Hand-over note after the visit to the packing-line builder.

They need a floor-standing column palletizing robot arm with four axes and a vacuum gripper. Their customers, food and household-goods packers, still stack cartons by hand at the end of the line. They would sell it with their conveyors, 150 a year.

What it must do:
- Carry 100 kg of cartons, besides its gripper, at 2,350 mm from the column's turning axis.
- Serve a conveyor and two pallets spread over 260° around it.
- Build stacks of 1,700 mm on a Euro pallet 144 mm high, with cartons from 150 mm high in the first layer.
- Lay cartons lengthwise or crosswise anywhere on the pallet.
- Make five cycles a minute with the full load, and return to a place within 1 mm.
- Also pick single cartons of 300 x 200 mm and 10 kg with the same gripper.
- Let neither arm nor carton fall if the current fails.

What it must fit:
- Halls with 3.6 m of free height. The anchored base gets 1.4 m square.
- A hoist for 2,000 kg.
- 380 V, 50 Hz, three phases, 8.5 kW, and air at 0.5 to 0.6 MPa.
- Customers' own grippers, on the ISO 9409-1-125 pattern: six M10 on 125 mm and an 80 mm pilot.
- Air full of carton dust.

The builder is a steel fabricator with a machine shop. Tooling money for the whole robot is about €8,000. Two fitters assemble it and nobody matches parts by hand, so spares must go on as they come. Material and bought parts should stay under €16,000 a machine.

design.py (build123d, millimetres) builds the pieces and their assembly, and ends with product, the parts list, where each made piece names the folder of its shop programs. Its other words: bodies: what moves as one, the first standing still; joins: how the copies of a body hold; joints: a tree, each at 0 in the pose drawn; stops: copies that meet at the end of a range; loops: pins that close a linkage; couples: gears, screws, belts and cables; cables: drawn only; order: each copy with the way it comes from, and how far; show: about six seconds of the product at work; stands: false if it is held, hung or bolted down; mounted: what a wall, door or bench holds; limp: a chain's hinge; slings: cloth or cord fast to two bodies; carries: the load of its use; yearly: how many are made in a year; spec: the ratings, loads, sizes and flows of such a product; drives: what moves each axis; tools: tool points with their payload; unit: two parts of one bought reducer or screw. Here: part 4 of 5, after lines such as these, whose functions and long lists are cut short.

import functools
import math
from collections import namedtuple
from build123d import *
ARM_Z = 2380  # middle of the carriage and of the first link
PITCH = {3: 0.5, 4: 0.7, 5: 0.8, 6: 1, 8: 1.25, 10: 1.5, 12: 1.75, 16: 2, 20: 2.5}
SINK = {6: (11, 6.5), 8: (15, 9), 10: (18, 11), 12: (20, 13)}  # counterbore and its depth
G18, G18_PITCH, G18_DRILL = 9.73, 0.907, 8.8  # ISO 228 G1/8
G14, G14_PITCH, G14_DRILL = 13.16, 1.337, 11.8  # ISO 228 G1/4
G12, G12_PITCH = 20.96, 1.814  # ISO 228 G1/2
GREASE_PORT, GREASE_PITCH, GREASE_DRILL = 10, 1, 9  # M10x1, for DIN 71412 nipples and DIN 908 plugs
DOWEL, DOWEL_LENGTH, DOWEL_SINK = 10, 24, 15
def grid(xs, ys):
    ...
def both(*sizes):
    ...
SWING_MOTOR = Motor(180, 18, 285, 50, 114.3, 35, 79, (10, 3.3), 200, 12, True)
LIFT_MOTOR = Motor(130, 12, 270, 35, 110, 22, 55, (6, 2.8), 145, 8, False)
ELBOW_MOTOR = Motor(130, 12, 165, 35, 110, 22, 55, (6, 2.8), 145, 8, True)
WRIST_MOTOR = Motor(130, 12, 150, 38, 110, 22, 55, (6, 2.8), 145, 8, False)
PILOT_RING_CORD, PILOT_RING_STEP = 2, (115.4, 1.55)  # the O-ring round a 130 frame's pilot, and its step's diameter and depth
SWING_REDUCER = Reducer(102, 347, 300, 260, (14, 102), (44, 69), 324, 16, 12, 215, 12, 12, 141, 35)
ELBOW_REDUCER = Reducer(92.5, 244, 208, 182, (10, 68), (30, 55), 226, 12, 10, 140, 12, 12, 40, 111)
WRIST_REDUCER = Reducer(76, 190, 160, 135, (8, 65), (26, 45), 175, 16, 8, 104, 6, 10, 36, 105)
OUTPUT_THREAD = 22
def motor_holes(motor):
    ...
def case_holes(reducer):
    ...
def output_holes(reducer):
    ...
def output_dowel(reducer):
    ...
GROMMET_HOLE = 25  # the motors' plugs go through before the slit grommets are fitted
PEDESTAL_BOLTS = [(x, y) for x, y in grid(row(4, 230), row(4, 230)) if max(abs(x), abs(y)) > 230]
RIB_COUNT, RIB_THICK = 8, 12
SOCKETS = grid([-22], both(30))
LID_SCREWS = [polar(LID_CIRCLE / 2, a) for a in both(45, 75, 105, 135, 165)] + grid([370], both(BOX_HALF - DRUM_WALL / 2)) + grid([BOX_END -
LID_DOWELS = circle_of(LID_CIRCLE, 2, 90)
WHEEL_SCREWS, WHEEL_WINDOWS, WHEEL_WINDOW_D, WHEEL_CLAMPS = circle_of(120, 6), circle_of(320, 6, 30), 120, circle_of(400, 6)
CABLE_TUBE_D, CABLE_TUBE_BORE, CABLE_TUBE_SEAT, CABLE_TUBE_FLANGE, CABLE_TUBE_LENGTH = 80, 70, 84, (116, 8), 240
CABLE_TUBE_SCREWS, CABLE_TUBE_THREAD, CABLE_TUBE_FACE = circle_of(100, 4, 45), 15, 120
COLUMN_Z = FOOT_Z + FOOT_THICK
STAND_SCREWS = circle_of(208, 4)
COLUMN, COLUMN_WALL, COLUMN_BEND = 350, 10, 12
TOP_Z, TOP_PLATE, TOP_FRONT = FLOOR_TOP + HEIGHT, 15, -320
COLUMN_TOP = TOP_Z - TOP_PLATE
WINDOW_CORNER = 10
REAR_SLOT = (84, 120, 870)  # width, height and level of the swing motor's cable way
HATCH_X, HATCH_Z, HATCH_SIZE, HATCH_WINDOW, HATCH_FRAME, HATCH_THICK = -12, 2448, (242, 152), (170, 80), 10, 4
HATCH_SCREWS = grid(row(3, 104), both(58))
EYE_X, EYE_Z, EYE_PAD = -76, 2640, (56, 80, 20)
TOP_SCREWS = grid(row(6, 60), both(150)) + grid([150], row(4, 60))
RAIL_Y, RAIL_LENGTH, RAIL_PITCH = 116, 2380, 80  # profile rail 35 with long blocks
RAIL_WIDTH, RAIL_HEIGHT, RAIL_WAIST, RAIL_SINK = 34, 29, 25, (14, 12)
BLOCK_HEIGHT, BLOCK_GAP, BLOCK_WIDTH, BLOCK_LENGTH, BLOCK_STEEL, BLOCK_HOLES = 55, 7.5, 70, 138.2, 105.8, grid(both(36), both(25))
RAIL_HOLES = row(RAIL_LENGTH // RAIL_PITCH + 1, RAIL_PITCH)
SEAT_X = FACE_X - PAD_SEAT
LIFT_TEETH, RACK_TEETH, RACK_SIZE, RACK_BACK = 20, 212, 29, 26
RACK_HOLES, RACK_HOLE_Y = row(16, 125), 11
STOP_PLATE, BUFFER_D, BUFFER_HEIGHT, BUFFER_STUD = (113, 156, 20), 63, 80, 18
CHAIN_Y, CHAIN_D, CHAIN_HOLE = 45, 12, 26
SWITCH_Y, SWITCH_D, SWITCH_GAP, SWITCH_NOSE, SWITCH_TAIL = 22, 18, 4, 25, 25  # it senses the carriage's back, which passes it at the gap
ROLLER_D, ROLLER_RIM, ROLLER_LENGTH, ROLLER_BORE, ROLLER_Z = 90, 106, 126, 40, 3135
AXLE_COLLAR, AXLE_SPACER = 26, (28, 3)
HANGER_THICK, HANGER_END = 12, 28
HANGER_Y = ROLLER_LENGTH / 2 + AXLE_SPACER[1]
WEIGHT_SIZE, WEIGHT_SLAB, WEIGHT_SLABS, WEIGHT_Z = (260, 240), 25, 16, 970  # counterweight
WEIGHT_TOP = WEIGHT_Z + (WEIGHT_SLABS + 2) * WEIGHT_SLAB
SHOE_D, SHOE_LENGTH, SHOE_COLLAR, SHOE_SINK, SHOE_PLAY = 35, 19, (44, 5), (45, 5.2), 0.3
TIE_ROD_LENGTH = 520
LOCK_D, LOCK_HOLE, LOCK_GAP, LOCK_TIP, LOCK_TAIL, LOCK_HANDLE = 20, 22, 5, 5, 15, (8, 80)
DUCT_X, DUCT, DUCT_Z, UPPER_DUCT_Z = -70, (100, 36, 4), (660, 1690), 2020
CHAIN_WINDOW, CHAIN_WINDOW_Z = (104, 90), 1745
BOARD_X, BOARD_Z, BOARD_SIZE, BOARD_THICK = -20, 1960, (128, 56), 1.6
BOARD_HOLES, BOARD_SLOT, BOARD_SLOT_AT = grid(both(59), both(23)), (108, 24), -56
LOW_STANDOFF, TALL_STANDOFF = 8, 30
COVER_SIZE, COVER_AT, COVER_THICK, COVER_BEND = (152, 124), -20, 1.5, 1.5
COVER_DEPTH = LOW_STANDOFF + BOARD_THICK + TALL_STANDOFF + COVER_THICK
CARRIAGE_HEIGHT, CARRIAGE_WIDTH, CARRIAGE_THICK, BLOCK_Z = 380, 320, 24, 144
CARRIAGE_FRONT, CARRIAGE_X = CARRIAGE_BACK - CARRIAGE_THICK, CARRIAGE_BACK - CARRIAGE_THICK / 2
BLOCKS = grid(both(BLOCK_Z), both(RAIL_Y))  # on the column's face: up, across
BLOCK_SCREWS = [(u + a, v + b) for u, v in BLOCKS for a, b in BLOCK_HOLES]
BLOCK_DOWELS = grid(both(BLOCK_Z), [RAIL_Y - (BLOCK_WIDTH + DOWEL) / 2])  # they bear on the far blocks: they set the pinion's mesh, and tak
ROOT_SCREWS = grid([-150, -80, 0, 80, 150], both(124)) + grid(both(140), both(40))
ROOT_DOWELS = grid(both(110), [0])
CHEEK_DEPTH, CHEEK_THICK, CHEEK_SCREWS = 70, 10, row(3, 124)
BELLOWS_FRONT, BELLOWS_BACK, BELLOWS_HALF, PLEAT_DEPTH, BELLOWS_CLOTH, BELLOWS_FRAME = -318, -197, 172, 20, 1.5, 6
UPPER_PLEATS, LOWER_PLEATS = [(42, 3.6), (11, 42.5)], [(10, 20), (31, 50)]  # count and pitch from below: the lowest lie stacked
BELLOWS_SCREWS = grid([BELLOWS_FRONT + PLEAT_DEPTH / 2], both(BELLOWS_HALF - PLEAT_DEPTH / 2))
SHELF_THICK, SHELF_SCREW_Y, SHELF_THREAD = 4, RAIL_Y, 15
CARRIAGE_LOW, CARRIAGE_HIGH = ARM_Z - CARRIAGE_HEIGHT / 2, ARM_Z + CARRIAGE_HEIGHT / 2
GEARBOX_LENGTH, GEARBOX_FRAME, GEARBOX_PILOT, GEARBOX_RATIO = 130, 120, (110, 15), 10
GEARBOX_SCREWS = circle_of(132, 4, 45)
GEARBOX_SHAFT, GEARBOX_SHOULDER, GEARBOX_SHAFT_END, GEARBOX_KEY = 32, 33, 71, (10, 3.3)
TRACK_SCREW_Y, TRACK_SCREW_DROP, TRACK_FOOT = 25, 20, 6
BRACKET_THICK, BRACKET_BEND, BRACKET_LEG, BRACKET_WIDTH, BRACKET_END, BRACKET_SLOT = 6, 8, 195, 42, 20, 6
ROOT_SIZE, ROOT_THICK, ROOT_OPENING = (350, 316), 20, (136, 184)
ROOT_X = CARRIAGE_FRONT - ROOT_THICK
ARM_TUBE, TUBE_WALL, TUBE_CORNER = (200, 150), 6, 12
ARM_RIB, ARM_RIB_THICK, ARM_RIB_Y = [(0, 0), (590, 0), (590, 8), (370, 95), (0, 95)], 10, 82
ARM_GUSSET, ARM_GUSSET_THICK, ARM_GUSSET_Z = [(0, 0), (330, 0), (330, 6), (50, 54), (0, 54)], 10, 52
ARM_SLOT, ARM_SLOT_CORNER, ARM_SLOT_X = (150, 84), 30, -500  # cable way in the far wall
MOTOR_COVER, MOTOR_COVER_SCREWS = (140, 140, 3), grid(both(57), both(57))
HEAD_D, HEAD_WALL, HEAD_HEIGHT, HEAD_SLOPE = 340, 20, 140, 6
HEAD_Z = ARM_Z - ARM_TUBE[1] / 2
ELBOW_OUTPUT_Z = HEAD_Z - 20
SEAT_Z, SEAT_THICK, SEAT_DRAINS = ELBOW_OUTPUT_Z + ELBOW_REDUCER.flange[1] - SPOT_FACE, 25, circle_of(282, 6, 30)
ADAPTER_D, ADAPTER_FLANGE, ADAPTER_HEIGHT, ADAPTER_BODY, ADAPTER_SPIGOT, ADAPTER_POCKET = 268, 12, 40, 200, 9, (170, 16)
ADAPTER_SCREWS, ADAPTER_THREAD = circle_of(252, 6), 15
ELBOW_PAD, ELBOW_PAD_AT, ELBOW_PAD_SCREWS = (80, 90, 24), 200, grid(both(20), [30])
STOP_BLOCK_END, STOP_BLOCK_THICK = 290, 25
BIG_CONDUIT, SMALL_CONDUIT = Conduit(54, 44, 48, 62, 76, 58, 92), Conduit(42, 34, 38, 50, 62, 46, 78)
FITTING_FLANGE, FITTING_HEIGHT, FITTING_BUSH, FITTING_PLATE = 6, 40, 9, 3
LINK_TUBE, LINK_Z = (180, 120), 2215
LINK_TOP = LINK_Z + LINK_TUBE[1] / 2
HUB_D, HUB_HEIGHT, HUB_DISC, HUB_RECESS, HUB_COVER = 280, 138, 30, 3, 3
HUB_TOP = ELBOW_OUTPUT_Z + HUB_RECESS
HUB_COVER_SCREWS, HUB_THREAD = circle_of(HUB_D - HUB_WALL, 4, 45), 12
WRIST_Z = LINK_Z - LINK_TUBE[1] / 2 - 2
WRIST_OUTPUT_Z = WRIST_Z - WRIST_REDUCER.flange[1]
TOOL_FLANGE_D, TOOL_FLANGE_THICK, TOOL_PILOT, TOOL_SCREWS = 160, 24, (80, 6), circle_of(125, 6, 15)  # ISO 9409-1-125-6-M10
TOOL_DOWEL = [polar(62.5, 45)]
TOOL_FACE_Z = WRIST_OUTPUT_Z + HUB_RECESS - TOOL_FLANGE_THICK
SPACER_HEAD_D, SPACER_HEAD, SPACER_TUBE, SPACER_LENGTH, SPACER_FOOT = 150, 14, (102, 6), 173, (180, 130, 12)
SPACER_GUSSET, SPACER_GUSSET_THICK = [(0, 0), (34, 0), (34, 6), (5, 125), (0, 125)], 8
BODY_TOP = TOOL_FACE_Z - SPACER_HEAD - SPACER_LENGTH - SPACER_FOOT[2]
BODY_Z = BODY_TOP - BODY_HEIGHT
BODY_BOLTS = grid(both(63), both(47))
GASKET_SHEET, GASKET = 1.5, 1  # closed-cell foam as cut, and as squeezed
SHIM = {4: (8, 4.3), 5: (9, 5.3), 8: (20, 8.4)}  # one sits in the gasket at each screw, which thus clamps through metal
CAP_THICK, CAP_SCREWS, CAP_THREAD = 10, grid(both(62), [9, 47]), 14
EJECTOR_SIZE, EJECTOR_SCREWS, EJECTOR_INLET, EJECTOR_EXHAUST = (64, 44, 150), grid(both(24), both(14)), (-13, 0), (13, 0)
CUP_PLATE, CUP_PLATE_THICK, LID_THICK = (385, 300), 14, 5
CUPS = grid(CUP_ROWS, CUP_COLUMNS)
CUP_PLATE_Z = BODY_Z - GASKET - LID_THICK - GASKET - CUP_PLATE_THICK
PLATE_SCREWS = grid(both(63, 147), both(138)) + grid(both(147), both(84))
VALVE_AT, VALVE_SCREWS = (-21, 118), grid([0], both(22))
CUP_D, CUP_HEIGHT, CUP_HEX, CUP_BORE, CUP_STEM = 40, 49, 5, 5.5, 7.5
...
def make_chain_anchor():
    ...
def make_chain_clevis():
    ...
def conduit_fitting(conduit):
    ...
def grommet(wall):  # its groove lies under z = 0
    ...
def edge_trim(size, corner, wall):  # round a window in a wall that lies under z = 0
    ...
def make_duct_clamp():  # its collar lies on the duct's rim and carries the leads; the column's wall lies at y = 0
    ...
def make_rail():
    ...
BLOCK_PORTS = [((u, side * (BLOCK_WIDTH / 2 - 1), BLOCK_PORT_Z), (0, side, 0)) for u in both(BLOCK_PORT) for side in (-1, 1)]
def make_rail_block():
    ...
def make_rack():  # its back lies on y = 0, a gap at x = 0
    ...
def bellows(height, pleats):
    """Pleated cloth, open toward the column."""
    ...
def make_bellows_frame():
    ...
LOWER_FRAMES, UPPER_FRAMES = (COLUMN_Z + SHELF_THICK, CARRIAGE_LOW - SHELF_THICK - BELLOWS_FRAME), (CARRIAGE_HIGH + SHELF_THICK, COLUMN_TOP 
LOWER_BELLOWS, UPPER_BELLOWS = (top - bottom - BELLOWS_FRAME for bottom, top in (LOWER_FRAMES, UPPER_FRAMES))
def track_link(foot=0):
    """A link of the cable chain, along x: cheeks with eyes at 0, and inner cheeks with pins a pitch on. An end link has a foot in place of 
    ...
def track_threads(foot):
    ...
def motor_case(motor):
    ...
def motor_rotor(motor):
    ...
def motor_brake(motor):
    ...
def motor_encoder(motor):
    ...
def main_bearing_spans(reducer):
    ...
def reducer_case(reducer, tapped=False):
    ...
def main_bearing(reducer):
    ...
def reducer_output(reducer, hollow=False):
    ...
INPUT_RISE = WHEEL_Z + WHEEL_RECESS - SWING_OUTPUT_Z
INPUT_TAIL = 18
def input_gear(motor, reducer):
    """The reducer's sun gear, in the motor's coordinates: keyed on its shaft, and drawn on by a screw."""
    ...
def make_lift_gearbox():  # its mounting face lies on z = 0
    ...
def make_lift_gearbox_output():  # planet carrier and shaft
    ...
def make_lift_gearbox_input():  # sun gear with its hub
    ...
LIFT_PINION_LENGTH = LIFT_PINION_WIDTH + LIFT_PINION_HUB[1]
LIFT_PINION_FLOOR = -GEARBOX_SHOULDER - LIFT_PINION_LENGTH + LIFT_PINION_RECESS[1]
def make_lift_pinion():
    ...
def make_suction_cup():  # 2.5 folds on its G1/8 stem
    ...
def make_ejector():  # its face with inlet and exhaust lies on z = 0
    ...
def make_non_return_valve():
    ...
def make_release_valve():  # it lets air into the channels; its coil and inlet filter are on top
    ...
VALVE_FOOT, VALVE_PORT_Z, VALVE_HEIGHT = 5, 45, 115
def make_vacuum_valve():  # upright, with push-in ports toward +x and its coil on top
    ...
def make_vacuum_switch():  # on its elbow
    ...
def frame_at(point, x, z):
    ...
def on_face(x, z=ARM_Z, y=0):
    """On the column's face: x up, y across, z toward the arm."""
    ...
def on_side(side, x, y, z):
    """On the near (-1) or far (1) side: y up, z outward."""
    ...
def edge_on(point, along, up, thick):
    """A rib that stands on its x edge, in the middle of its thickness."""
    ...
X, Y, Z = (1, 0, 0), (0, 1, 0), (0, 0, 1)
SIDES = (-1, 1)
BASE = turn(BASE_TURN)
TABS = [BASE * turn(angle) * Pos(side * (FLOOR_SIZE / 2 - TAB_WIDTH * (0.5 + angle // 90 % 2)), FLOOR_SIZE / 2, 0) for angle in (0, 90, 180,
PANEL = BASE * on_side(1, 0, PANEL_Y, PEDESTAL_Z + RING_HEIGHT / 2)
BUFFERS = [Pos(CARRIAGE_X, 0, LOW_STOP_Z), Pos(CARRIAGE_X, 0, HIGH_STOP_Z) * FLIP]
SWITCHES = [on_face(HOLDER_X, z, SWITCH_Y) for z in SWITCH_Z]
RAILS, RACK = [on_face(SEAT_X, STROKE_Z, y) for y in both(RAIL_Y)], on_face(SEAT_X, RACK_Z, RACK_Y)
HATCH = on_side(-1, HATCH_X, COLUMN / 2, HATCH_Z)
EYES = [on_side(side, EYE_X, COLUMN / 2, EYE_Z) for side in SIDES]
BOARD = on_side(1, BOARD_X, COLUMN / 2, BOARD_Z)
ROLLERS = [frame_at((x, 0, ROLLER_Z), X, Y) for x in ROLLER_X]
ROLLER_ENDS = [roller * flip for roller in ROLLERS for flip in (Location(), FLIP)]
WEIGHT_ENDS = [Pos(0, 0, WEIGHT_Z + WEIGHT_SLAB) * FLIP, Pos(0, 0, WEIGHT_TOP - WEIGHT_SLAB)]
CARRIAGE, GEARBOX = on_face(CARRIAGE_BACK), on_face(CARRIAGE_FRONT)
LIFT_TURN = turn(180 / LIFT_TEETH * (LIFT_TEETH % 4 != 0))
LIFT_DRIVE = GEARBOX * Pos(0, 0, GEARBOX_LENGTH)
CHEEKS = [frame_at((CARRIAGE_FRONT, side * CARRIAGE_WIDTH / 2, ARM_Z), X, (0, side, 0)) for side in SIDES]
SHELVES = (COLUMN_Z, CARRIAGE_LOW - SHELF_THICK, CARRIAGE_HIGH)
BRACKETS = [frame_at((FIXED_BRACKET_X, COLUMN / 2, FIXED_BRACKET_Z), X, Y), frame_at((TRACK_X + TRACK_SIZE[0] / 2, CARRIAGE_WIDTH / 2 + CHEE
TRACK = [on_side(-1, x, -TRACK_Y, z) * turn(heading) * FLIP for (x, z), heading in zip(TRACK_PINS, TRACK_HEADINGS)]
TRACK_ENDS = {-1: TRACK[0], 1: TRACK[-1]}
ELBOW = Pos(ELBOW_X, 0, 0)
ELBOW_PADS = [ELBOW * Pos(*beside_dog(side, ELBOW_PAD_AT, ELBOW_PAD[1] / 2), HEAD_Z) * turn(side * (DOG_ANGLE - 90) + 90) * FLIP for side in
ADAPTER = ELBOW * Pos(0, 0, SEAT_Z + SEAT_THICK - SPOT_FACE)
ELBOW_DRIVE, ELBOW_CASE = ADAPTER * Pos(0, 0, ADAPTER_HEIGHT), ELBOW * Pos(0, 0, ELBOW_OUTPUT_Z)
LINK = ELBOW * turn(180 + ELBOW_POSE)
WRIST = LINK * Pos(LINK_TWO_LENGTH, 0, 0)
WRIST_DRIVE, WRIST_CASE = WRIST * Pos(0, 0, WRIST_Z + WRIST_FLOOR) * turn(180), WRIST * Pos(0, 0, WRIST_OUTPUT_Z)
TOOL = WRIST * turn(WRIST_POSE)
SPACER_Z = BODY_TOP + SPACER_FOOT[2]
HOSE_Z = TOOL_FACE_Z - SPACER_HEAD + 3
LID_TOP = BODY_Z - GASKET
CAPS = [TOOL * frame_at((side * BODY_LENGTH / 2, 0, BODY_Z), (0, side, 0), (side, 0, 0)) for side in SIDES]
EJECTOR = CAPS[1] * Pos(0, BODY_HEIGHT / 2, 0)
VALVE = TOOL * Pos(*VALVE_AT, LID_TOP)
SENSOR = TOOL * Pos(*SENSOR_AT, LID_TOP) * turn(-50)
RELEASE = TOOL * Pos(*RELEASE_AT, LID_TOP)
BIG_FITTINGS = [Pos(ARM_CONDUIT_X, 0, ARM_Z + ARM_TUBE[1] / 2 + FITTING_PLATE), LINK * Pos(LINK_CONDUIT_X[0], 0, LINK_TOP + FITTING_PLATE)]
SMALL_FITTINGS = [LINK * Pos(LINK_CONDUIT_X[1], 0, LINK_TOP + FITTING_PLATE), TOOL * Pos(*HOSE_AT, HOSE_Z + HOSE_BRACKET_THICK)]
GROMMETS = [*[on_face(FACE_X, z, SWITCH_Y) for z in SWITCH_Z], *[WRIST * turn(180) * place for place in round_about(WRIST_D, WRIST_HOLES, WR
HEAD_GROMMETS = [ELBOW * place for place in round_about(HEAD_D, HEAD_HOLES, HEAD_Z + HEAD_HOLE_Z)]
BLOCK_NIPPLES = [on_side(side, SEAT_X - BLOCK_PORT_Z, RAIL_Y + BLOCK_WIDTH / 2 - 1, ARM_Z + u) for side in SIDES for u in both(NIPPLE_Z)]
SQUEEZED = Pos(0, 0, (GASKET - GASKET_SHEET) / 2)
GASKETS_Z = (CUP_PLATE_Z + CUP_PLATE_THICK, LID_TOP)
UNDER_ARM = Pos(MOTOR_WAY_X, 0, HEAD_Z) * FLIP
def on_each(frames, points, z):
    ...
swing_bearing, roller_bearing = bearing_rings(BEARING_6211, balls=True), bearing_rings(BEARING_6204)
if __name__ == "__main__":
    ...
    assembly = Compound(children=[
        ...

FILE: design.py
        HATCH * Pos(0, 0, HATCH_FRAME) * make_hatch(),  # Hatch-1
        *[place * button_screw(8, 12) for place in from_above(HATCH_SCREWS, HATCH_FRAME + HATCH_THICK, HATCH)],  # Hatch screw
        *[eye * make_lifting_pad() for eye in EYES],  # Lifting pad
        *[eye * Pos(0, 0, EYE_PAD[2]) * make_hoist_ring() for eye in EYES],  # Hoist ring
        *[Pos(x, COLUMN / 2 - COLUMN_WALL - DUCT[1], z) * make_cable_duct() for x, z in ((DUCT_X, DUCT_Z[0]), (BOARD_X, UPPER_DUCT_Z))],  # Cable duct
        Pos(DUCT_X, COLUMN / 2 - COLUMN_WALL, DUCT_Z[1]) * make_duct_clamp(),  # Duct clamp-1
        on_side(1, DUCT_X, COLUMN / 2, CHAIN_WINDOW_Z) * edge_trim(CHAIN_WINDOW, WINDOW_CORNER, COLUMN_WALL),  # Side window trim-1
        BOARD * Pos(0, BOARD_SLOT_AT) * edge_trim(BOARD_SLOT, WINDOW_CORNER, COLUMN_WALL),  # Board window trim-1
        frame_at((COLUMN / 2, 0, REAR_SLOT[2]), Y, X) * edge_trim(REAR_SLOT[:2], WINDOW_CORNER, COLUMN_WALL),  # Rear window trim-1
        *[place * grommet(COLUMN_WALL) for place in GROMMETS],  # Grommet
        *[place * grommet(HEAD_WALL) for place in HEAD_GROMMETS],  # Head grommet
        *[rail * make_rail() for rail in RAILS],  # Rail
        *[place * socket_screw(8, 25) for place in on_each(RAILS, grid(RAIL_HOLES, [0]), RAIL_HEIGHT - RAIL_SINK[1])],  # Rail screw
        RACK * make_rack(),  # Rack-1
        *[place * socket_screw(8, 30) for place in from_above(grid(RACK_HOLES, [RACK_HOLE_Y]), RACK_SIZE - SINK[8][1], RACK)],  # Rack screw
        *[place * make_buffer() for place in BUFFERS],  # Lift buffer
        *[place * make_limit_switch() for place in SWITCHES],  # Limit switch
        *[place * nut(SWITCH_D, 24, 4) for place in SWITCHES],  # Switch nut
        *[place * standoff(LOW_STANDOFF) for place in from_above(BOARD_HOLES, 0, BOARD)],  # Board standoff
        BOARD * Pos(0, 0, LOW_STANDOFF) * make_junction_board(),  # Junction board-1
        *[place * standoff(TALL_STANDOFF) for place in from_above(BOARD_HOLES, LOW_STANDOFF + BOARD_THICK, BOARD)],  # Cover standoff
        BOARD * Pos(0, COVER_AT, COVER_DEPTH) * Rot(0, 180, 0) * make_junction_cover(),  # Junction cover-1
        *[place * button_screw(3, 6) for place in from_above(BOARD_HOLES, COVER_DEPTH, BOARD)],  # Cover screw

        *[place * make_guide_rod() for place in from_above(RODS, COLUMN_TOP)],  # Guide rod
        *[place * make_weight_rest() for place in from_above(RODS, COLUMN_Z)],  # Weight rest
        *[end * make_weight_end() for end in WEIGHT_ENDS],  # Weight end
        *[place * FLIP * make_weight_shoe() for place in on_each(WEIGHT_ENDS, RODS, SHOE_SINK[1])],  # Weight shoe
        *[Pos(0, 0, WEIGHT_Z + (k + 1) * WEIGHT_SLAB) * make_weight_slab() for k in range(WEIGHT_SLABS)],  # Weight slab
        *[place * make_tie_rod() for place in from_above(TIE_RODS, WEIGHT_Z - 25 + TIE_ROD_LENGTH)],  # Tie rod
        *[place * ring(37, 21, 3) for place in on_each(WEIGHT_ENDS, TIE_RODS, WEIGHT_SLAB)],  # Tie washer
        *[place * nut(20, 30, 18) for place in on_each(WEIGHT_ENDS, TIE_RODS, WEIGHT_SLAB + 3)],  # Tie nut
        *[place * make_chain_clevis() for place in from_above(TIE_RODS, WEIGHT_TOP + 21)],  # Chain clevis
        Pos(0, 0, COLUMN_TOP) * make_top_plate(),  # Top plate-1
        *[edge_on((0, y, ROLLER_Z), X, Z, HANGER_THICK) * make_roller_hanger() for y in both(HANGER_Y + HANGER_THICK / 2)],  # Roller hanger
        *[roller * make_chain_roller() for roller in ROLLERS],  # Chain roller
        *[roller * make_roller_axle() for roller in ROLLERS],  # Roller axle
        *[end * Pos(0, 0, ROLLER_SEAT) * roller_bearing[0] for end in ROLLER_ENDS],  # Roller bearing inner
        *[end * Pos(0, 0, ROLLER_SEAT) * roller_bearing[1] for end in ROLLER_ENDS],  # Roller bearing outer
        *[end * ring(AXLE_SPACER[0], 20.1, AXLE_SPACER[1], ROLLER_LENGTH / 2) for end in ROLLER_ENDS],  # Axle spacer
        *[end * Pos(0, 0, HANGER_Y + HANGER_THICK) * socket_screw(10, 30) for end in ROLLER_ENDS],  # Axle screw
        *[place * socket_screw(8, 30) for place in from_above(TOP_SCREWS, TOP_Z)],  # Top screw
        *[place * socket_screw(10, 35) for place in from_above(RODS, TOP_Z)],  # Rod screw

        *[place * make_rail_block() for place in from_above(BLOCKS, 0, on_face(SEAT_X))],  # Rail block
        *[place * grease_nipple(6, 7) for place in BLOCK_NIPPLES],  # Block nipple
        CARRIAGE * make_carriage(),  # Carriage-1
        *[place * make_dowel() for place in from_above(BLOCK_DOWELS, -DOWEL_LENGTH / 2, CARRIAGE)],  # Block dowel
        *[place * socket_screw(8, 25) for place in from_above(BLOCK_SCREWS, CARRIAGE_THICK - SINK[8][1], CARRIAGE)],  # Block screw
        GEARBOX * make_lift_gearbox(),  # Lift gearbox-1
        GEARBOX * LIFT_TURN * make_lift_gearbox_output(),  # Lift gearbox output-1
        GEARBOX * make_lift_gearbox_input(),  # Lift gearbox input-1
        *[place * socket_screw(8, 30) for place in from_below(GEARBOX_SCREWS, SINK[8][1], CARRIAGE)],  # Gearbox screw
        GEARBOX * LIFT_TURN * Pos(0, 0, -GEARBOX_SHOULDER - LIFT_PINION_LENGTH) * make_lift_pinion(),  # Lift pinion-1
        GEARBOX * Pos(0, 0, LIFT_PINION_FLOOR) * FLIP * ring(38, 10.5, 3),  # Pinion washer-1
        GEARBOX * Pos(0, 0, LIFT_PINION_FLOOR - 3) * FLIP * socket_screw(10, 20),  # Pinion screw-1
        LIFT_DRIVE * motor_case(LIFT_MOTOR),  # Lift motor-1
        LIFT_DRIVE * motor_rotor(LIFT_MOTOR),  # Lift rotor-1
        LIFT_DRIVE * motor_brake(LIFT_MOTOR),  # Lift brake-1
        LIFT_DRIVE * motor_encoder(LIFT_MOTOR),  # Lift encoder-1
        *[place * socket_screw(8, 25) for place in from_above(motor_holes(LIFT_MOTOR), LIFT_MOTOR.flange, LIFT_DRIVE)],  # Lift motor screw
        CHEEKS[0] * make_carriage_cheek(),  # Carriage cheek-1
        CHEEKS[1] * make_far_cheek(),  # Far cheek-1
        CHEEKS[1] * Pos(*RACK_PORT, CHEEK_THICK) * make_grease_tube(),  # Grease tube-1
        *[place * socket_screw(6, 16) for place in on_each(CHEEKS, CHEEK_SINKS, CHEEK_THICK - SINK[6][1])],  # Cheek screw
        *[Pos(0, 0, z) * make_bellows_shelf() for z in SHELVES],  # Bellows shelf
        *[place * socket_screw(8, 16) for place in from_above(SHELF_SCREWS, SHELVES[0] + SHELF_THICK) + from_below(SHELF_SCREWS, SHELVES[1]) + from_above(SHELF_SCREWS, SHELVES[2] + SHELF_THICK)],  # Shelf screw
        *[place * make_chain_anchor() for place in from_above(grid([CARRIAGE_X], both(CHAIN_Y)), SHELVES[2] + SHELF_THICK)],  # Chain anchor
        Pos(0, 0, LOWER_FRAMES[0] + BELLOWS_FRAME) * bellows(LOWER_BELLOWS, LOWER_PLEATS),  # Lower bellows-1
        Pos(0, 0, UPPER_FRAMES[0] + BELLOWS_FRAME) * bellows(UPPER_BELLOWS, UPPER_PLEATS),  # Upper bellows-1
        *[Pos(0, 0, z) * make_bellows_frame() for z in LOWER_FRAMES],  # Lower bellows frame
        *[Pos(0, 0, z) * make_bellows_frame() for z in UPPER_FRAMES],  # Upper bellows frame
        *[place * socket_screw(5, 10) for place in from_below(BELLOWS_SCREWS, SHELVES[0]) + from_above(BELLOWS_SCREWS, CARRIAGE_LOW) + from_below(BELLOWS_SCREWS, SHELVES[2])],  # Bellows screw
        *[place * socket_screw(5, 20) for place in from_above(BELLOWS_SCREWS, TOP_Z)],  # Top bellows screw
        *[bracket * make_track_bracket() for bracket in BRACKETS],  # Track bracket
        *[place * socket_screw(8, 16) for place in on_each(BRACKETS, BRACKET_HOLES, BRACKET_THICK)],  # Bracket screw
        TRACK[0] * track_link(-1),  # Fixed end link-1
        *[place * track_link() for place in TRACK[1:-1]],  # Chain link
        TRACK[-1] * track_link(1),  # Moving end link-1
        *[end * facing(mouth, (0, foot, 0)) * Pos(0, 0, BRACKET_THICK) * socket_screw(6, 12) for foot, end in TRACK_ENDS.items() for mouth in track_threads(foot)],  # Track screw

        GEARBOX * make_root_plate(),  # Root plate-1
        *[place * make_dowel() for place in from_above(ROOT_DOWELS, -DOWEL_LENGTH / 2, GEARBOX)],  # Root dowel
        *[place * socket_screw(12, 40) for place in from_above(ROOT_SCREWS, ROOT_THICK, GEARBOX)],  # Root screw
        ELBOW * Pos(0, 0, ARM_Z) * make_first_link_tube(),  # First link tube-1
        UNDER_ARM * make_motor_cover(),  # Motor cover-1
        *[place * socket_screw(6, 10) for place in from_above(MOTOR_COVER_SCREWS, MOTOR_COVER[2], UNDER_ARM)],  # Motor cover screw
        on_side(1, ARM_SLOT_X, ARM_TUBE[0] / 2, ARM_Z) * edge_trim(ARM_SLOT, ARM_SLOT_CORNER, TUBE_WALL),  # Arm window trim-1
        *[edge_on((ROOT_X, y, ARM_Z + side * ARM_TUBE[1] / 2), (-1, 0, 0), (0, 0, side), ARM_RIB_THICK) * make_arm_rib() for side in SIDES for y in both(ARM_RIB_Y)],  # Arm rib
        *[edge_on((ROOT_X, side * ARM_TUBE[0] / 2, ARM_Z + z), (-1, 0, 0), (0, side, 0), ARM_GUSSET_THICK) * make_arm_gusset() for side in SIDES for z in both(ARM_GUSSET_Z)],  # Arm gusset
        ELBOW * Pos(0, 0, HEAD_Z) * make_elbow_head(),  # Elbow head-1
        ELBOW * Pos(0, 0, SEAT_Z) * make_elbow_seat(),  # Elbow seat-1
        ELBOW * Pos(0, 0, HEAD_Z - STOP_BLOCK_THICK) * make_elbow_stop_block(),  # Elbow stop block-1
        *[pad * make_elbow_stop() for pad in ELBOW_PADS],  # Elbow stop
        *[place * socket_screw(6, 25) for place in on_each(ELBOW_PADS, ELBOW_PAD_SCREWS, ELBOW_PAD[2] - SINK[6][1])],  # Elbow stop screw
        ELBOW_CASE * reducer_case(ELBOW_REDUCER),  # Elbow reducer case-1
        *[ELBOW_CASE * Pos(0, 0, z) * main_bearing(ELBOW_REDUCER) for z, _ in main_bearing_spans(ELBOW_REDUCER)],  # Elbow main bearing
        LINK * Pos(0, 0, ELBOW_OUTPUT_Z) * reducer_output(ELBOW_REDUCER),  # Elbow reducer output-1
        *[place * socket_screw(10, 45) for place in from_below(case_holes(ELBOW_REDUCER), ELBOW_REDUCER.flange[0], ELBOW_CASE)],  # Elbow case screw
        ADAPTER * make_elbow_adapter(),  # Elbow adapter-1
        ADAPTER * Pos(0, 0, O_RING_Z) * make_o_ring(),  # Adapter O-ring-1
        *[place * socket_screw(8, 25) for place in from_above(ADAPTER_SCREWS, ADAPTER_FLANGE, ADAPTER)],  # Adapter screw
        *[drive * Pos(0, 0, -PILOT_RING_STEP[1] / 2) * make_motor_o_ring() for drive in (ELBOW_DRIVE, WRIST_DRIVE)],  # Motor O-ring
        ELBOW_DRIVE * motor_case(ELBOW_MOTOR),  # Elbow motor-1
        ELBOW_DRIVE * motor_rotor(ELBOW_MOTOR),  # Elbow rotor-1
        ELBOW_DRIVE * motor_brake(ELBOW_MOTOR),  # Elbow brake-1
        ELBOW_DRIVE * motor_encoder(ELBOW_MOTOR),  # Elbow encoder-1
        ELBOW_DRIVE * input_gear(ELBOW_MOTOR, ELBOW_REDUCER),  # Elbow input gear-1
        ELBOW_DRIVE * Pos(0, 0, -ELBOW_MOTOR.shaft_length - INPUT_TAIL) * FLIP * socket_screw(6, 30),  # Elbow gear screw-1
        *[place * socket_screw(8, 25) for place in from_above(motor_holes(ELBOW_MOTOR), ELBOW_MOTOR.flange, ELBOW_DRIVE)],  # Elbow motor screw

        LINK * Pos(0, 0, LINK_Z) * make_second_link_tube(),  # Second link tube-1
        LINK * Pos(0, 0, HUB_TOP - HUB_HEIGHT) * make_elbow_hub(),  # Elbow hub-1
        LINK * Pos(0, 0, HUB_TOP - HUB_DISC) * make_hub_disc(),  # Hub disc-1
        LINK * Pos(HUB_D / 2, 0, LINK_TOP) * make_stop_dog(),  # Stop dog-1
        LINK * Pos(*output_dowel(ELBOW_REDUCER)[0], ELBOW_OUTPUT_Z - DOWEL_LENGTH / 2) * make_dowel(),  # Hub dowel-1
        *[place * socket_screw(12, 45) for place in from_below(output_holes(ELBOW_REDUCER), HUB_TOP - HUB_DISC, LINK)],  # Hub screw
        LINK * Pos(0, 0, HUB_TOP - HUB_HEIGHT - HUB_COVER) * make_hub_cover(),  # Hub cover-1
        *[place * socket_screw(5, 12) for place in from_below(HUB_COVER_SCREWS, HUB_TOP - HUB_HEIGHT - HUB_COVER, LINK)],  # Hub cover screw
        WRIST * Pos(0, 0, WRIST_Z) * make_wrist_housing(),  # Wrist housing-1
        WRIST_CASE * reducer_case(WRIST_REDUCER),  # Wrist reducer case-1
        *[WRIST_CASE * Pos(0, 0, z) * main_bearing(WRIST_REDUCER) for z, _ in main_bearing_spans(WRIST_REDUCER)],  # Wrist main bearing
        TOOL * Pos(0, 0, WRIST_OUTPUT_Z) * reducer_output(WRIST_REDUCER),  # Wrist reducer output-1
        *[place * socket_screw(8, 35) for place in from_below(case_holes(WRIST_REDUCER), WRIST_REDUCER.flange[0], WRIST_CASE)],  # Wrist case screw
        WRIST_DRIVE * motor_case(WRIST_MOTOR),  # Wrist motor-1
        WRIST_DRIVE * motor_rotor(WRIST_MOTOR),  # Wrist rotor-1
        WRIST_DRIVE * motor_brake(WRIST_MOTOR),  # Wrist brake-1
        WRIST_DRIVE * motor_encoder(WRIST_MOTOR),  # Wrist encoder-1
        WRIST_DRIVE * input_gear(WRIST_MOTOR, WRIST_REDUCER),  # Wrist input gear-1
        WRIST_DRIVE * Pos(0, 0, -WRIST_MOTOR.shaft_length - INPUT_TAIL) * FLIP * socket_screw(6, 30),  # Wrist gear screw-1
        *[place * socket_screw(8, 25) for place in from_above(motor_holes(WRIST_MOTOR), WRIST_MOTOR.flange, WRIST_DRIVE)],  # Wrist motor screw
        *[place * conduit_fitting(BIG_CONDUIT) for place in BIG_FITTINGS],  # Large conduit fitting
        *[place * conduit_fitting(SMALL_CONDUIT) for place in SMALL_FITTINGS],  # Small conduit fitting
        *[place * Pos(0, 0, -FITTING_PLATE) * make_large_conduit_plate() for place in BIG_FITTINGS],  # Large conduit plate

        SMALL_FITTINGS[0] * Pos(0, 0, -FITTING_PLATE) * make_small_conduit_plate(),  # Small conduit plate-1
        *[place * socket_screw(5, 16) for place in on_each(BIG_FITTINGS, fitting_holes(BIG_CONDUIT), FITTING_FLANGE) + on_each(SMALL_FITTINGS, fitting_holes(SMALL_CONDUIT), FITTING_FLANGE)],  # Fitting screw

        TOOL * Pos(0, 0, TOOL_FACE_Z) * make_tool_flange(),  # Tool flange-1
        *[place * socket_screw(10, 25) for place in from_below(output_holes(WRIST_REDUCER), TOOL_FACE_Z + SINK[10][1], TOOL)],  # Flange screw
        TOOL * Pos(*TOOL_DOWEL[0], TOOL_FACE_Z - DOWEL_LENGTH / 2) * make_dowel(),  # Tool dowel-1
        TOOL * Pos(0, 0, TOOL_FACE_Z - SPACER_HEAD) * make_spacer_head(),  # Spacer head-1
        *[place * socket_screw(10, 30) for place in from_below(TOOL_SCREWS, TOOL_FACE_Z - SPACER_HEAD, TOOL)],  # Spacer screw
        TOOL * Pos(0, 0, SPACER_Z) * make_spacer_tube(),  # Spacer tube-1
        TOOL * Pos(0, 0, BODY_TOP) * make_spacer_foot(),  # Spacer foot-1
        *[TOOL * edge_on((side * SPACER_TUBE[0] / 2, 0, SPACER_Z), (side, 0, 0), Z, SPACER_GUSSET_THICK) * make_spacer_gusset() for side in SIDES],  # Spacer gusset
        TOOL * Pos(0, 0, HOSE_Z) * make_hose_bracket(),  # Hose bracket-1
        TOOL * Pos(0, 0, BODY_Z) * make_gripper_body(),  # Gripper body-1
        *[place * socket_screw(8, 90) for place in from_below(BODY_BOLTS, CUP_PLATE_Z, TOOL)],  # Gripper bolt
        *[cap * SQUEEZED * make_cap_gasket() for cap in CAPS],  # Cap gasket
        *[place * ring(*SHIM[5], GASKET) for place in on_each(CAPS, CAP_SCREWS, 0) + from_above(EJECTOR_SCREWS, 0, EJECTOR)],  # Cap shim
        CAPS[0] * Pos(0, 0, GASKET) * make_end_cap(),  # End cap-1
        CAPS[1] * Pos(0, 0, GASKET) * make_ejector_cap(),  # Ejector cap-1
        *[place * socket_screw(5, 20) for place in on_each(CAPS, CAP_SCREWS, GASKET + CAP_THICK)],  # Cap screw
        EJECTOR * make_ejector(),  # Ejector-1
        *[place * socket_screw(5, 20) for place in from_above(EJECTOR_SCREWS, GASKET + CAP_THICK, EJECTOR)],  # Ejector screw
        EJECTOR * Pos(*EJECTOR_INLET, 0) * make_air_fitting(),  # Air fitting-1
        EJECTOR * Pos(*EJECTOR_EXHAUST, -EJECTOR_SIZE[2]) * FLIP * make_non_return_valve(),  # Non-return valve-1
        TOOL * Pos(0, 0, GASKETS_Z[1]) * SQUEEZED * make_body_gasket(),  # Body gasket-1
        TOOL * Pos(0, 0, LID_TOP - LID_THICK) * make_plate_lid(),  # Plate lid-1
        TOOL * Pos(0, 0, GASKETS_Z[0]) * SQUEEZED * make_plate_gasket(),  # Plate gasket-1
        *[place * ring(*SHIM[4], GASKET) for place in from_above(PLATE_SCREWS + VALVE_HOLES, GASKETS_Z[0], TOOL)],  # Lid shim
        *[place * ring(*SHIM[8], GASKET) for z in GASKETS_Z for place in from_above(BODY_BOLTS, z, TOOL)],  # Bolt shim
        TOOL * Pos(0, 0, CUP_PLATE_Z) * make_cup_plate(),  # Cup plate-1
        *[place * button_screw(4, 16) for place in from_above(PLATE_SCREWS, LID_TOP, TOOL)],  # Lid screw
        *[place * make_suction_cup() for place in from_above(CUPS, CUP_PLATE_Z, TOOL)],  # Suction cup
        VALVE * make_vacuum_valve(),  # Vacuum valve-1
        *[place * socket_screw(4, 20) for place in from_above(VALVE_SCREWS, VALVE_FOOT, VALVE)],  # Valve screw
        SENSOR * make_vacuum_switch(),  # Vacuum switch-1
        RELEASE * make_release_valve(),  # Release valve-1
    ])


# ---------------------------------------------------------------- pieces
YELLOW, GREY, BLACK, BLUE = "#f4dc14 paint", "#b7c3c8 paint", "black paint", "#2412a8"
S235, S355, ALUMINIUM = "mild steel S235", "structural steel S355", "aluminium 6061-T6"


def made(material, finish, *names):
    return {name: {"folder": name.lower().replace(" ", "_"), "material": material, "finish": finish} for name in names}


def standard(size, *names, finish="blackened steel"):
    return {name: {"bought": size, "finish": finish} for name in names}


def bought(name, material, finish, grams, threads=(), **more):
    return {"bought": name, "material": material, "finish": finish, "grams": grams, **({"threads": list(threads)} if threads else {}), **more}


def thread(d, z0, z1, points=((0, 0),), male=False, pitch=None):
    return [{"male": male, "d": d, "pitch": pitch or PITCH[d], "from": [x, y, z0], "to": [x, y, z1]} for x, y in points]


def side_threads(screw, depth, mouths):
    return [{"male": False, "d": screw, "pitch": PITCH[screw], "from": list(mouth), "to": [v - depth * u for v, u in zip(mouth, way)]} for mouth, way in mouths]


def grease_thread(length):
    return thread(GREASE_PORT, -length, 0, male=True, pitch=GREASE_PITCH)


def standoff_unit(height, grams):
    return bought(f"brass spacer bolt M3 x {height}, inside and outside thread", "brass", "brass", grams, thread(3, -0.75, -6, male=True) + thread(3, height, height - 6))


def end_link(foot):
    return bought(CABLE_CHAIN, "PA6", "black plastic", 45, side_threads(6, TRACK_FOOT, [(mouth, (0, foot, 0)) for mouth in track_threads(foot)]))


def servo(axis, motor, name, grams):
    return {f"{axis} motor": bought(name, "aluminium", BLACK, 0.62 * grams),
            f"{axis} rotor": bought(name, "steel", "steel", 0.25 * grams, thread(6, -motor.shaft_length, 16 - motor.shaft_length)),
            f"{axis} encoder": bought(name, "plastic", "dark green plastic", 120),
            f"{axis} brake": bought(name, "steel", "zinc steel", 0.13 * grams)}


def cycloidal(axis, reducer, name, grams, tapped=False):
    return {f"{axis} reducer case": bought(name, "steel", "steel", 0.38 * grams, thread(reducer.screw, *reducer.flange, case_holes(reducer)) if tapped else ()),
            f"{axis} main bearing": bought(name, "bearing steel", "ground steel", 0.02 * grams),
            f"{axis} reducer output": bought(name, "steel", "blackened steel", (0.44 if tapped else 0.54) * grams, thread(reducer.out_screw, 0, OUTPUT_THREAD, output_holes(reducer)))}


SWING_UNIT = "hollow cycloidal reducer 200C, 35 to 1, 1960 N m, tilt 8820 N m, sealed"
ELBOW_UNIT = "cycloidal reducer 110E, 111 to 1, 1100 N m, tilt 2940 N m, sealed, O-ring on its pilot"
WRIST_UNIT = "cycloidal reducer 40E, 105 to 1, 400 N m, tilt 1600 N m, sealed, O-ring on its pilot"
LIFT_UNIT = "planetary gearbox 120, 10 to 1, 230 N m, peak 410 N m, shaft 32 for 9.4 kN radial"
GUIDE = f"profile rail and carriage 35, long, {RAIL_LENGTH} long, 60.2 kN"
RACK_SET = "rack and pinion set, module 3, hardened and ground, 20 teeth"
LONG_BELLOWS, SHORT_BELLOWS = (f"way cover bellows 344 x 125, coated fabric, {length} open, with end frames" for length in (2200, 2250))
CABLE_CHAIN = "cable chain 28 x 84 inside, pitch 46, with bars that open; its end links have tie combs and steel thread inserts"

PIECES = {
    **made(S235, YELLOW, "Floor plate", "Long floor bar", "Short floor bar", "Anchor tab", "Tab cheek", "Root plate", "Arm rib", "Arm gusset", "Elbow seat", "Stop dog", "Elbow stop block", "Hub cover", "Motor cover"),
    **made(S355, YELLOW, "First link tube", "Elbow head", "Second link tube", "Elbow hub", "Hub disc", "Wrist housing"),
    **made(S235, GREY, "Pedestal plate", "Pedestal ring", "Pedestal rib", "Pedestal flange", "Connector panel", "Column foot", "Near column half", "Far column half", "Column gusset", "Rear rib",
           "Top frame", "Near rail pad", "Far rail pad", "Pad end", "Rack pad", "Stop bracket", "Hatch frame", "Hatch", "Lifting pad", "Cable duct", "Top plate", "Roller hanger",
           "Bellows shelf", "Track bracket", "Weight slab", "Weight end", "Spacer head", "Spacer tube", "Spacer foot", "Spacer gusset", "Hose bracket",
           "Stand foot", "Stand tube", "Stand gusset", "Stand head", "Zero tab", "Stop gusset", "Switch holder", "Weight rest"),
    **made(S235, "#8d9094 paint", "Carriage", "Carriage cheek", "Far cheek"),
    **made(S235, "zinc steel", "Large conduit plate", "Small conduit plate"),
    **made(S355, "steel", "Buffer shoe"),
    **made("TPU", "#c87818 plastic", "Swing buffer"),
    **made("TPU", "#f4dc14 plastic", "Elbow stop"),
    **made("cast iron", GREY, "Drum"),
    **made("steel DC01", GREY, "Junction cover"),
    **made("steel C45", GREY, "Tool flange"),
    **made("steel C45", "blackened steel", "Elbow adapter", "Chain roller", "Roller axle", "Cable tube", "Swing stop"),
    **made("steel C45", "steel", "Guide rod"),
    **made("alloy steel 42CrMo4", "steel", "Swing wheel", "Swing pinion"),
    **made("acetal (POM)", "white plastic", "Weight shoe", "Cable guide"),
    **made("FR4", "green", "Junction board"),
    **made("aluminium 6063-T6", "aluminium", "Gripper body"),
    **made(ALUMINIUM, f"{BLUE} paint", "End cap", "Ejector cap"),
    **made(ALUMINIUM, "#26282b paint", "Cup plate", "Plate lid"),
    **made("foam", "black rubber", "Cap gasket", "Body gasket", "Plate gasket"),
    **made("steel C45", "blackened steel", "Lock pin"),
    **made(S235, GREY, "Lock pin holder"),
    **servo("Swing", SWING_MOTOR, "AC servo motor 180 frame, 380 V 3 kW, 2000 rpm, 14.3 N m, 24 V brake, absolute encoder, thermal protector", 24000),
    **servo("Lift", LIFT_MOTOR, "AC servo motor 130 frame, 380 V 3 kW, 2000 rpm, 14.3 N m, 24 V brake 18 N m, absolute encoder, thermal protector", 15000),
    **servo("Elbow", ELBOW_MOTOR, "AC servo motor 130 frame, 380 V 1.5 kW, 2000 rpm, 7.2 N m, 24 V brake 10 N m, absolute encoder, thermal protector", 9000),
    **servo("Wrist", WRIST_MOTOR, "AC servo motor 130 frame, 380 V 1 kW, 3000 rpm, 3.2 N m, 24 V brake 10 N m, absolute encoder, thermal protector", 8000),
    **cycloidal("Swing", SWING_REDUCER, SWING_UNIT, 50000, tapped=True),
    **cycloidal("Elbow", ELBOW_REDUCER, ELBOW_UNIT, 17500),
    **cycloidal("Wrist", WRIST_REDUCER, WRIST_UNIT, 9500),
    "Swing reducer input": bought(SWING_UNIT, "steel", "steel", 6000, thread(8, -INPUT_RISE, 18 - INPUT_RISE, WHEEL_SCREWS)),
    "Elbow input gear": bought(ELBOW_UNIT, "steel", "steel", 350),
    "Wrist input gear": bought(WRIST_UNIT, "steel", "steel", 200),
    "Lift gearbox": bought(LIFT_UNIT, "steel", BLACK, 4600, thread(8, 0, 18, GEARBOX_SCREWS) + thread(8, GEARBOX_LENGTH, GEARBOX_LENGTH - 16, motor_holes(LIFT_MOTOR))),
    "Lift gearbox output": bought(LIFT_UNIT, "steel", "steel", 2200, thread(10, -GEARBOX_SHAFT_END, 22 - GEARBOX_SHAFT_END)),
    "Lift gearbox input": bought(LIFT_UNIT, "steel", "steel", 400),
    "Rack": bought(RACK_SET, "hardened steel", "blackened steel", 11400),
    "Lift pinion": bought(RACK_SET, "hardened steel", "steel", 560),
    "Rail": bought(GUIDE, "bearing steel", "ground steel", 15000),
    "Rail block": bought(GUIDE, "bearing steel", "ground steel", 1920, thread(8, BLOCK_HEIGHT, BLOCK_HEIGHT - 12, BLOCK_HOLES) + side_threads(6, 7, BLOCK_PORTS)),
    "Pinion bearing inner": bought("ball bearing 6211-2RS, 55 x 100 x 21", "bearing steel", "steel", 220),
    "Pinion bearing outer": bought("ball bearing 6211-2RS, 55 x 100 x 21", "bearing steel", "steel", 390),
    **standard("BEARING 6204", "Roller bearing inner", "Roller bearing outer", finish="steel"),
    "Bore circlip": bought("bore circlip DIN 472 100 x 3", "spring steel", "blackened steel", 42),
    "Shaft circlip": bought("shaft circlip DIN 471 55 x 2", "spring steel", "blackened steel", 12),
    "Lip seal": bought("rotary shaft seal 80 x 100 x 10, type A, nbr", "rubber", "black rubber", 62),
    "Adapter O-ring": bought("O-ring 202 x 3, NBR", "rubber", "black rubber", 6),
    "Motor O-ring": bought("O-ring 110 x 2, NBR", "rubber", "black rubber", 1.4),
    **{f"{name} shim": bought(f"shim washer {SHIM[screw][1]} x {SHIM[screw][0]} x {GASKET}", "steel", "steel", grams) for name, screw, grams in (("Lid", 4, 0.3), ("Cap", 5, 0.3), ("Bolt", 8, 2))},
    "Grease nipple": bought("cone-head lubricating nipple M10x1", "zinc steel", "zinc steel", 6, grease_thread(5.5)),
    "Block nipple": bought("cone-head lubricating nipple M6", "zinc steel", "zinc steel", 3, thread(6, -5.5, 0, male=True)),
    "Grease tube": bought("lubricating nipple M10x1 with extension tube 6 x 140 and side nozzle", "zinc steel", "zinc steel", 25, grease_thread(5.5)),
    "Vent plug": bought("screw plug DIN 908 M10x1", "steel", "blackened steel", 7, grease_thread(8)),
    "Outlet plug": bought("taper screw plug DIN 906 R1/4", "steel", "blackened steel", 9, thread(G14, -10, 0, male=True, pitch=G14_PITCH)),
    "Filler plug": bought("screw plug DIN 908 G1/4", "steel", "blackened steel", 15, thread(G14, -12, 0, male=True, pitch=G14_PITCH)),
    "Lift buffer": bought("cellular polyurethane buffer 63 x 80, 350 J in 35 of stroke, stud M12", "rubber", "black rubber", 210, thread(12, 0, -BUFFER_STUD, male=True)),
    "Limit switch": bought("inductive proximity switch M18, 24 V 10 mA, PNP, normally closed, flush, 8 mm", "brass", "nickel", 55, thread(SWITCH_D, 10 - SWITCH_TAIL, SWITCH_NOSE - 1, male=True, pitch=1)),
    "Switch nut": bought("hex lock nut M18x1", "brass", "nickel", 7, thread(SWITCH_D, 0, 4, pitch=1)),
    "Hoist ring": bought("swivel hoist ring M16, 1120 kg", "steel", "#b41e2d paint", 430, thread(16, 0, -18, male=True)),
    "Chain anchor": bought("leaf chain anchor bolt M12, for LH0844", "steel", "zinc steel", 110, thread(12, 0, -24, male=True)),
    "Chain clevis": bought("leaf chain clevis M20, for LH0844", "steel", "zinc steel", 230, thread(20, 0, 32)),
    "Axle spacer": bought("support washer DIN 988 20 x 28 x 3", "steel", "steel", 7),
    "Pinion washer": bought("shaft end washer 10.5 x 38 x 3", "steel", "blackened steel", 25),
    "Base socket": bought("heavy-duty connector 16B, modular bulkhead socket with a strain-relief frame, keyed, 690 V 40 A", "aluminium", "#7d8184 paint", 260),
    "Air inlet": bought("push-in bulkhead union G1/4, 10 mm tube, 10 bar", "brass", "nickel", 45, thread(G14, 0, -28, male=True, pitch=G14_PITCH)),
    "Air fitting": bought("push-in pneumatic fitting G1/4, 10 mm tube, straight, 10 bar", "brass", "nickel", 22, thread(G14, 0, -7, male=True, pitch=G14_PITCH)),
    "Board standoff": standoff_unit(LOW_STANDOFF, 1.8),
    "Cover standoff": standoff_unit(TALL_STANDOFF, 6.6),
    "Lower bellows": bought(LONG_BELLOWS, "fabric", "#25272a plastic", 2800),
    "Upper bellows": bought(SHORT_BELLOWS, "fabric", "#25272a plastic", 1500),
    "Lower bellows frame": bought(LONG_BELLOWS, "aluminium", BLACK, 180, thread(5, 0, BELLOWS_FRAME, BELLOWS_SCREWS)),
    "Upper bellows frame": bought(SHORT_BELLOWS, "aluminium", BLACK, 180, thread(5, 0, BELLOWS_FRAME, BELLOWS_SCREWS)),
    "Chain link": bought(CABLE_CHAIN, "PA6", "black plastic", 42),
    "Fixed end link": end_link(-1),
    "Moving end link": end_link(1),
    "Large conduit fitting": bought("flanged gland with bush for conduit 54.5", "PA6", "black plastic", 85),
    "Small conduit fitting": bought("flanged gland with bush for conduit 42.5", "PA6", "black plastic", 55),
    **{name: bought(f"slit cable grommet, hole {GROMMET_HOLE}, bore 14, groove {wall}", "rubber", "black rubber", grams) for name, wall, grams in (("Grommet", COLUMN_WALL, 6), ("Head grommet", HEAD_WALL, 10))},
    "Duct clamp": bought("split multi-cable clamp insert 92 x 32 x 20, with strain relief", "rubber", "black rubber", 65),
    **{f"{window} window trim": bought(f"edge grommet strip, {length} long", "rubber", "black rubber", length / 20) for window, length in (("Side", 370), ("Board", 245), ("Rear", 390), ("Arm", 415))},
    "Suction cup": bought("bellows suction cup 40 mm, 2.5 folds, silicone, G1/8 male with flow restrictor 0.8, 42 N", "silicone rubber", f"{BLUE} plastic", 22, thread(G18, 0, CUP_STEM, male=True, pitch=G18_PITCH)),
    "Ejector": bought("multi-stage vacuum ejector with silencer, 0.5 MPa, 450 l/min", "aluminium", "aluminium", 620, thread(5, 0, -12, EJECTOR_SCREWS) + thread(G14, 0, -10, [EJECTOR_INLET], pitch=G14_PITCH)
                      + thread(G12, -EJECTOR_SIZE[2], 10 - EJECTOR_SIZE[2], [EJECTOR_EXHAUST], pitch=G12_PITCH)),
    "Non-return valve": bought("vacuum non-return valve G1/2, 14 bore", "aluminium", "aluminium", 40, thread(G12, 0, -9, male=True, pitch=G12_PITCH)),
    "Release valve": bought("pneumatic solenoid valve 2/2 for vacuum, G1/4, 6 bore, with inlet filter, 24 V DC 5 W, closed at rest", "aluminium", "black plastic", 120, thread(G14, 0, -LID_THICK, male=True, pitch=G14_PITCH)),
    "Vacuum valve": bought("pneumatic solenoid valve 3/2, push-in 10 mm, 24 V DC 3 W, open at rest", "aluminium", "#8e9496 paint", 320),
    "Vacuum switch": bought("digital vacuum switch, 24 V 40 mA, PNP, on an elbow G1/8", "plastic", "#d8ece4 plastic", 75, thread(G18, 0, -LID_THICK, male=True, pitch=G18_PITCH)),
    **standard(f"ROD M20x{TIE_ROD_LENGTH}", "Tie rod", finish="zinc steel"),
    **standard("ISO4032 M20", "Tie nut", finish="zinc steel"),
    **standard("ISO7089 M8", "Earth washer", finish="zinc steel"),
    **standard("ISO7089 M20", "Tie washer", finish="zinc steel"),
    **standard(f"ISO2338 {DOWEL}x{DOWEL_LENGTH}", "Drum dowel", "Foot dowel", "Root dowel", "Block dowel", "Hub dowel", "Tool dowel", finish="steel"),
    **standard("ISO2338 {}x{}".format(*LOCK_HANDLE), "Lock pin handle", finish="steel"),
    **standard("ISO7380 M3x6", "Cover screw"),
    **standard("ISO7380 M4x16", "Lid screw"),
    **standard("ISO7380 M8x12", "Hatch screw"),
    **standard("ISO4762 M4x12", "Socket screw"),
    **standard("ISO4762 M4x20", "Valve screw"),
    **standard("ISO4762 M5x10", "Bellows screw"),
    **standard("ISO4762 M5x12", "Hub cover screw"),
    **standard("ISO4762 M5x16", "Fitting screw"),
    **standard("ISO4762 M5x20", "Top bellows screw", "Cap screw", "Ejector screw", finish="zinc steel"),
    **standard("ISO4762 M6x10", "Motor cover screw"),
    **standard("ISO4762 M6x12", "Track screw"),
    **standard("ISO4762 M6x16", "Cheek screw"),
    **standard("ISO4762 M6x20", "Tube screw"),
    **standard("ISO4762 M6x25", "Elbow stop screw"),
    **standard("ISO4762 M6x30", "Elbow gear screw", "Wrist gear screw"),
    **standard("ISO4762 M8x10", "Earth screw", finish="zinc steel"),
    **standard("ISO4762 M8x16", "Shelf screw", "Bracket screw"),
    **standard("ISO4762 M8x25", "Rail screw", "Block screw", "Lift motor screw", "Adapter screw", "Elbow motor screw", "Wrist motor screw"),
    **standard("ISO4762 M8x30", "Wheel screw", "Rack screw", "Gearbox screw"),
    **standard("ISO4762 M8x30", "Top screw", finish="zinc steel"),
    **standard("ISO4762 M8x35", "Wrist case screw"),
    **standard("ISO4762 M8x90", "Gripper bolt", finish="zinc steel"),
    **standard("ISO4762 M10x20", "Pinion screw"),
    **standard("ISO4762 M10x25", "Flange screw"),
    **standard("ISO4762 M10x30", "Axle screw", "Spacer screw"),
    **standard("ISO4762 M10x35", "Stand screw", "Rod screw", finish="zinc steel"),
    **standard("ISO4762 M10x45", "Elbow case screw"),
    **standard("ISO4762 M12x35", "Foot screw", "Swing motor screw"),
    **standard("ISO4762 M12x40", "Root screw", finish="zinc steel"),
    **standard("ISO4762 M12x45", "Swing case screw", "Drum screw", "Hub screw"),
    **standard("ISO4762 M20x40", "Pedestal bolt"),
}


# ---------------------------------------------------------------- order of assembly
def each(name, count, first=1):
    """The names of some copies; count may be the list of their places."""
    return [f"{name}-{k + first}" for k in range(count if isinstance(count, int) else len(count))]


def spot(frame, point=(0, 0, 0)):
    return [round(v, 3) for v in (frame * Pos(point)).position]


def toward(frame, way=Z):
    return [round(v, 5) for v in (frame * Pos(Vector(way).normalized())).position - frame.position]


def put(names, way=None, travel=60):
    return {"put": [names] if isinstance(names, str) else names, **({"from": list(way), "travel": travel} if way else {})}


def put_round(names, *moves):
    """In by several straight moves, each a way and a length, listed from the place outward."""
    return {"put": [names] if isinstance(names, str) else names, "path": [[round(length * v, 3) for v in way] for way, length in moves]}


def those(name, places, chosen):
    return [copy for copy, place in zip(each(name, places), places) if chosen(*place)]


def one_by_one(names, way, travel=60):
    return [put(name, way, travel) for name in names]


def group(name, steps, way=None, travel=60):
    return [{"group": name, "steps": steps}, put(f"@{name}", way, travel)]


def copies_in(steps):
    return [name for step in steps for name in (copies_in(step["steps"]) if "group" in step else step["put"]) if not name.startswith("@")]


def motor_parts(axis):
    return [f"{axis} {part}-1" for part in ("motor", "rotor", "encoder", "brake")]


def reducer_parts(axis):
    return [f"{axis} reducer case-1", f"{axis} reducer output-1", *each(f"{axis} main bearing", 2)]


ABOVE, BELOW, FRONT, BEHIND, NEAR, FAR = Z, (0, 0, -1), (-1, 0, 0), X, (0, -1, 0), Y
FLOOR_BARS = each("Long floor bar", 2) + each("Short floor bar", 4)
COLUMN_HALVES = ["Near column half-1", "Far column half-1"]

BASE_STEPS = [
    *group("floor frame", [put("Floor plate-1"), *one_by_one(FLOOR_BARS, BELOW, 80), *[put(name, toward(tab, Y)) for name, tab in zip(each("Anchor tab", TABS), TABS)], put(each("Tab cheek", 2 * len(TABS)), ABOVE, 100)]),
    *group("pedestal", [
        put("Pedestal plate-1"), put("Pedestal ring-1", ABOVE), put(each("Pedestal rib", RIB_COUNT), ABOVE, 160), put("Pedestal flange-1", ABOVE), put("Zero tab-1", toward(BASE, NEAR)), put("Connector panel-1", toward(PANEL), 160),
        put(reducer_parts("Swing") + ["Swing reducer input-1"], BELOW, 280), put(each("Swing case screw", SWING_REDUCER.count), ABOVE),
        put(each("Base socket", SOCKETS), toward(PANEL)), put(each("Socket screw", PANEL_SCREWS), toward(PANEL)), *one_by_one(["Air inlet-1", "Earth washer-1", "Earth screw-1"], toward(PANEL))], ABOVE),
    put(each("Pedestal bolt", PEDESTAL_BOLTS), ABOVE), put(each("Buffer shoe", 2), ABOVE), put("Swing buffer-1", ABOVE)]


def roller_steps(k):
    ends = list(zip((2 * k + 1, 2 * k + 2), (FAR, NEAR)))
    return group(f"roller {k + 1}", [put(f"Chain roller-{k + 1}"), put(f"Roller axle-{k + 1}", FAR, 120), *[put([f"Roller bearing inner-{n}", f"Roller bearing outer-{n}"], way) for n, way in ends],
                                     *[put(f"Axle spacer-{n}", way) for n, way in ends]], BELOW, 100) + [put(f"Axle screw-{n}", way) for n, way in ends]


SWING_STEPS = [
    put("Drum dowel-1", ABOVE),
    *group("drum", [put("Drum-1"), put("Swing stop-1", ABOVE, 150), put("Outlet plug-1", NEAR)], ABOVE, 100),
    put(each("Drum screw", SWING_REDUCER.out_count), ABOVE, 130), put("Swing wheel-1", ABOVE, 80), put(each("Wheel screw", WHEEL_SCREWS), ABOVE, 80), put("Lip seal-1", ABOVE, 80),
    put(each("Foot dowel", LID_DOWELS), ABOVE),
    *group("column", [
        put("Far column half-1"), put(each("Cable duct", 2), NEAR, 200), put("Near column half-1", NEAR), put("Column foot-1", BELOW), put("Top frame-1", ABOVE),
        put(each("Column gusset", 3), NEAR, 100), put(each("Column gusset", 3, 4), FAR, 100), put([*each("Rear rib", 2), "Lock pin holder-1"], BEHIND, 100),
        put(["Near rail pad-1", "Far rail pad-1", "Rack pad-1"], FRONT), put(each("Pad end", 2), FRONT), put(each("Stop bracket", 2), FRONT), put(each("Stop gusset", 4) + each("Switch holder", 2), FRONT, 100),
        put(["Hatch frame-1", "Lifting pad-1"], NEAR), put("Lifting pad-2", FAR), put("Hoist ring-1", NEAR), put("Hoist ring-2", FAR),
        *group("cable tube", [put("Cable tube-1"), put("Cable guide-1", ABOVE), put("Cable guide-2", BELOW)], BELOW), put(each("Tube screw", CABLE_TUBE_SCREWS), BELOW)], ABOVE, CABLE_TUBE_LENGTH + 20),
    *[put_round(those("Foot screw", LID_SCREWS, lambda x, y: y * way[1] > 0), (ABOVE, 60), (way, 300)) for way in (NEAR, FAR)],
    put(["Grease nipple-1", "Filler plug-1"], ABOVE),
    put_round("Duct clamp-1", (ABOVE, 30), (NEAR, 80), (ABOVE, COLUMN_TOP - DUCT_Z[1])), put_round(each("Grommet", 2), (FRONT, 20), (NEAR, 50), (FRONT, 60)), put(["Side window trim-1", "Board window trim-1"], FAR), put("Rear window trim-1", BEHIND),
    *group("swing drive", [
        *group("quill", [put("Swing pinion-1"), put("Bore circlip-1", ABOVE, 130), put(["Pinion bearing inner-1", "Pinion bearing outer-1"], ABOVE, 130), put("Shaft circlip-1", ABOVE, 130)]),
        *group("stand", [put("Stand foot-1"), put("Stand tube-1", ABOVE), put(each("Stand gusset", 4), ABOVE, 110), put("Stand head-1", ABOVE)], ABOVE, 150)], ABOVE, 100),
    put(each("Stand screw", STAND_SCREWS), ABOVE), put(motor_parts("Swing"), ABOVE, 100), put(each("Swing motor screw", 4), ABOVE),
    put(each("Rail", 2), FRONT), put(each("Rail screw", 2 * len(RAIL_HOLES)), FRONT), put_round(each("Rail block", BLOCKS), (ABOVE, 840), (FRONT, 100)), put("Rack-1", FRONT), put(each("Rack screw", RACK_HOLES), FRONT),
    put("Lift buffer-1", ABOVE), put("Lift buffer-2", BELOW), put(each("Limit switch", 2), FRONT), put(each("Switch nut", 2), FRONT),
    put(each("Guide rod", RODS), ABOVE, ROD_LENGTH + 10), put(each("Weight rest", RODS), ABOVE, ROD_LENGTH)]

WEIGHT_STEPS = group("counterweight", [
    put("Weight end-1"), put(each("Weight shoe", 2), ABOVE), *one_by_one(each("Weight slab", WEIGHT_SLABS), ABOVE), *group("upper end", [put("Weight end-2"), put(each("Weight shoe", 2, 3), BELOW)], ABOVE),
    put(each("Tie rod", 2), ABOVE, TIE_ROD_LENGTH), put(each("Tie washer", 2), BELOW), put(each("Tie nut", 2), BELOW), put(each("Tie washer", 2, 3), ABOVE), put(each("Tie nut", 2, 3), ABOVE),
    put(each("Chain clevis", 2), ABOVE)], ABOVE, COLUMN_TOP - WEIGHT_Z + 40)
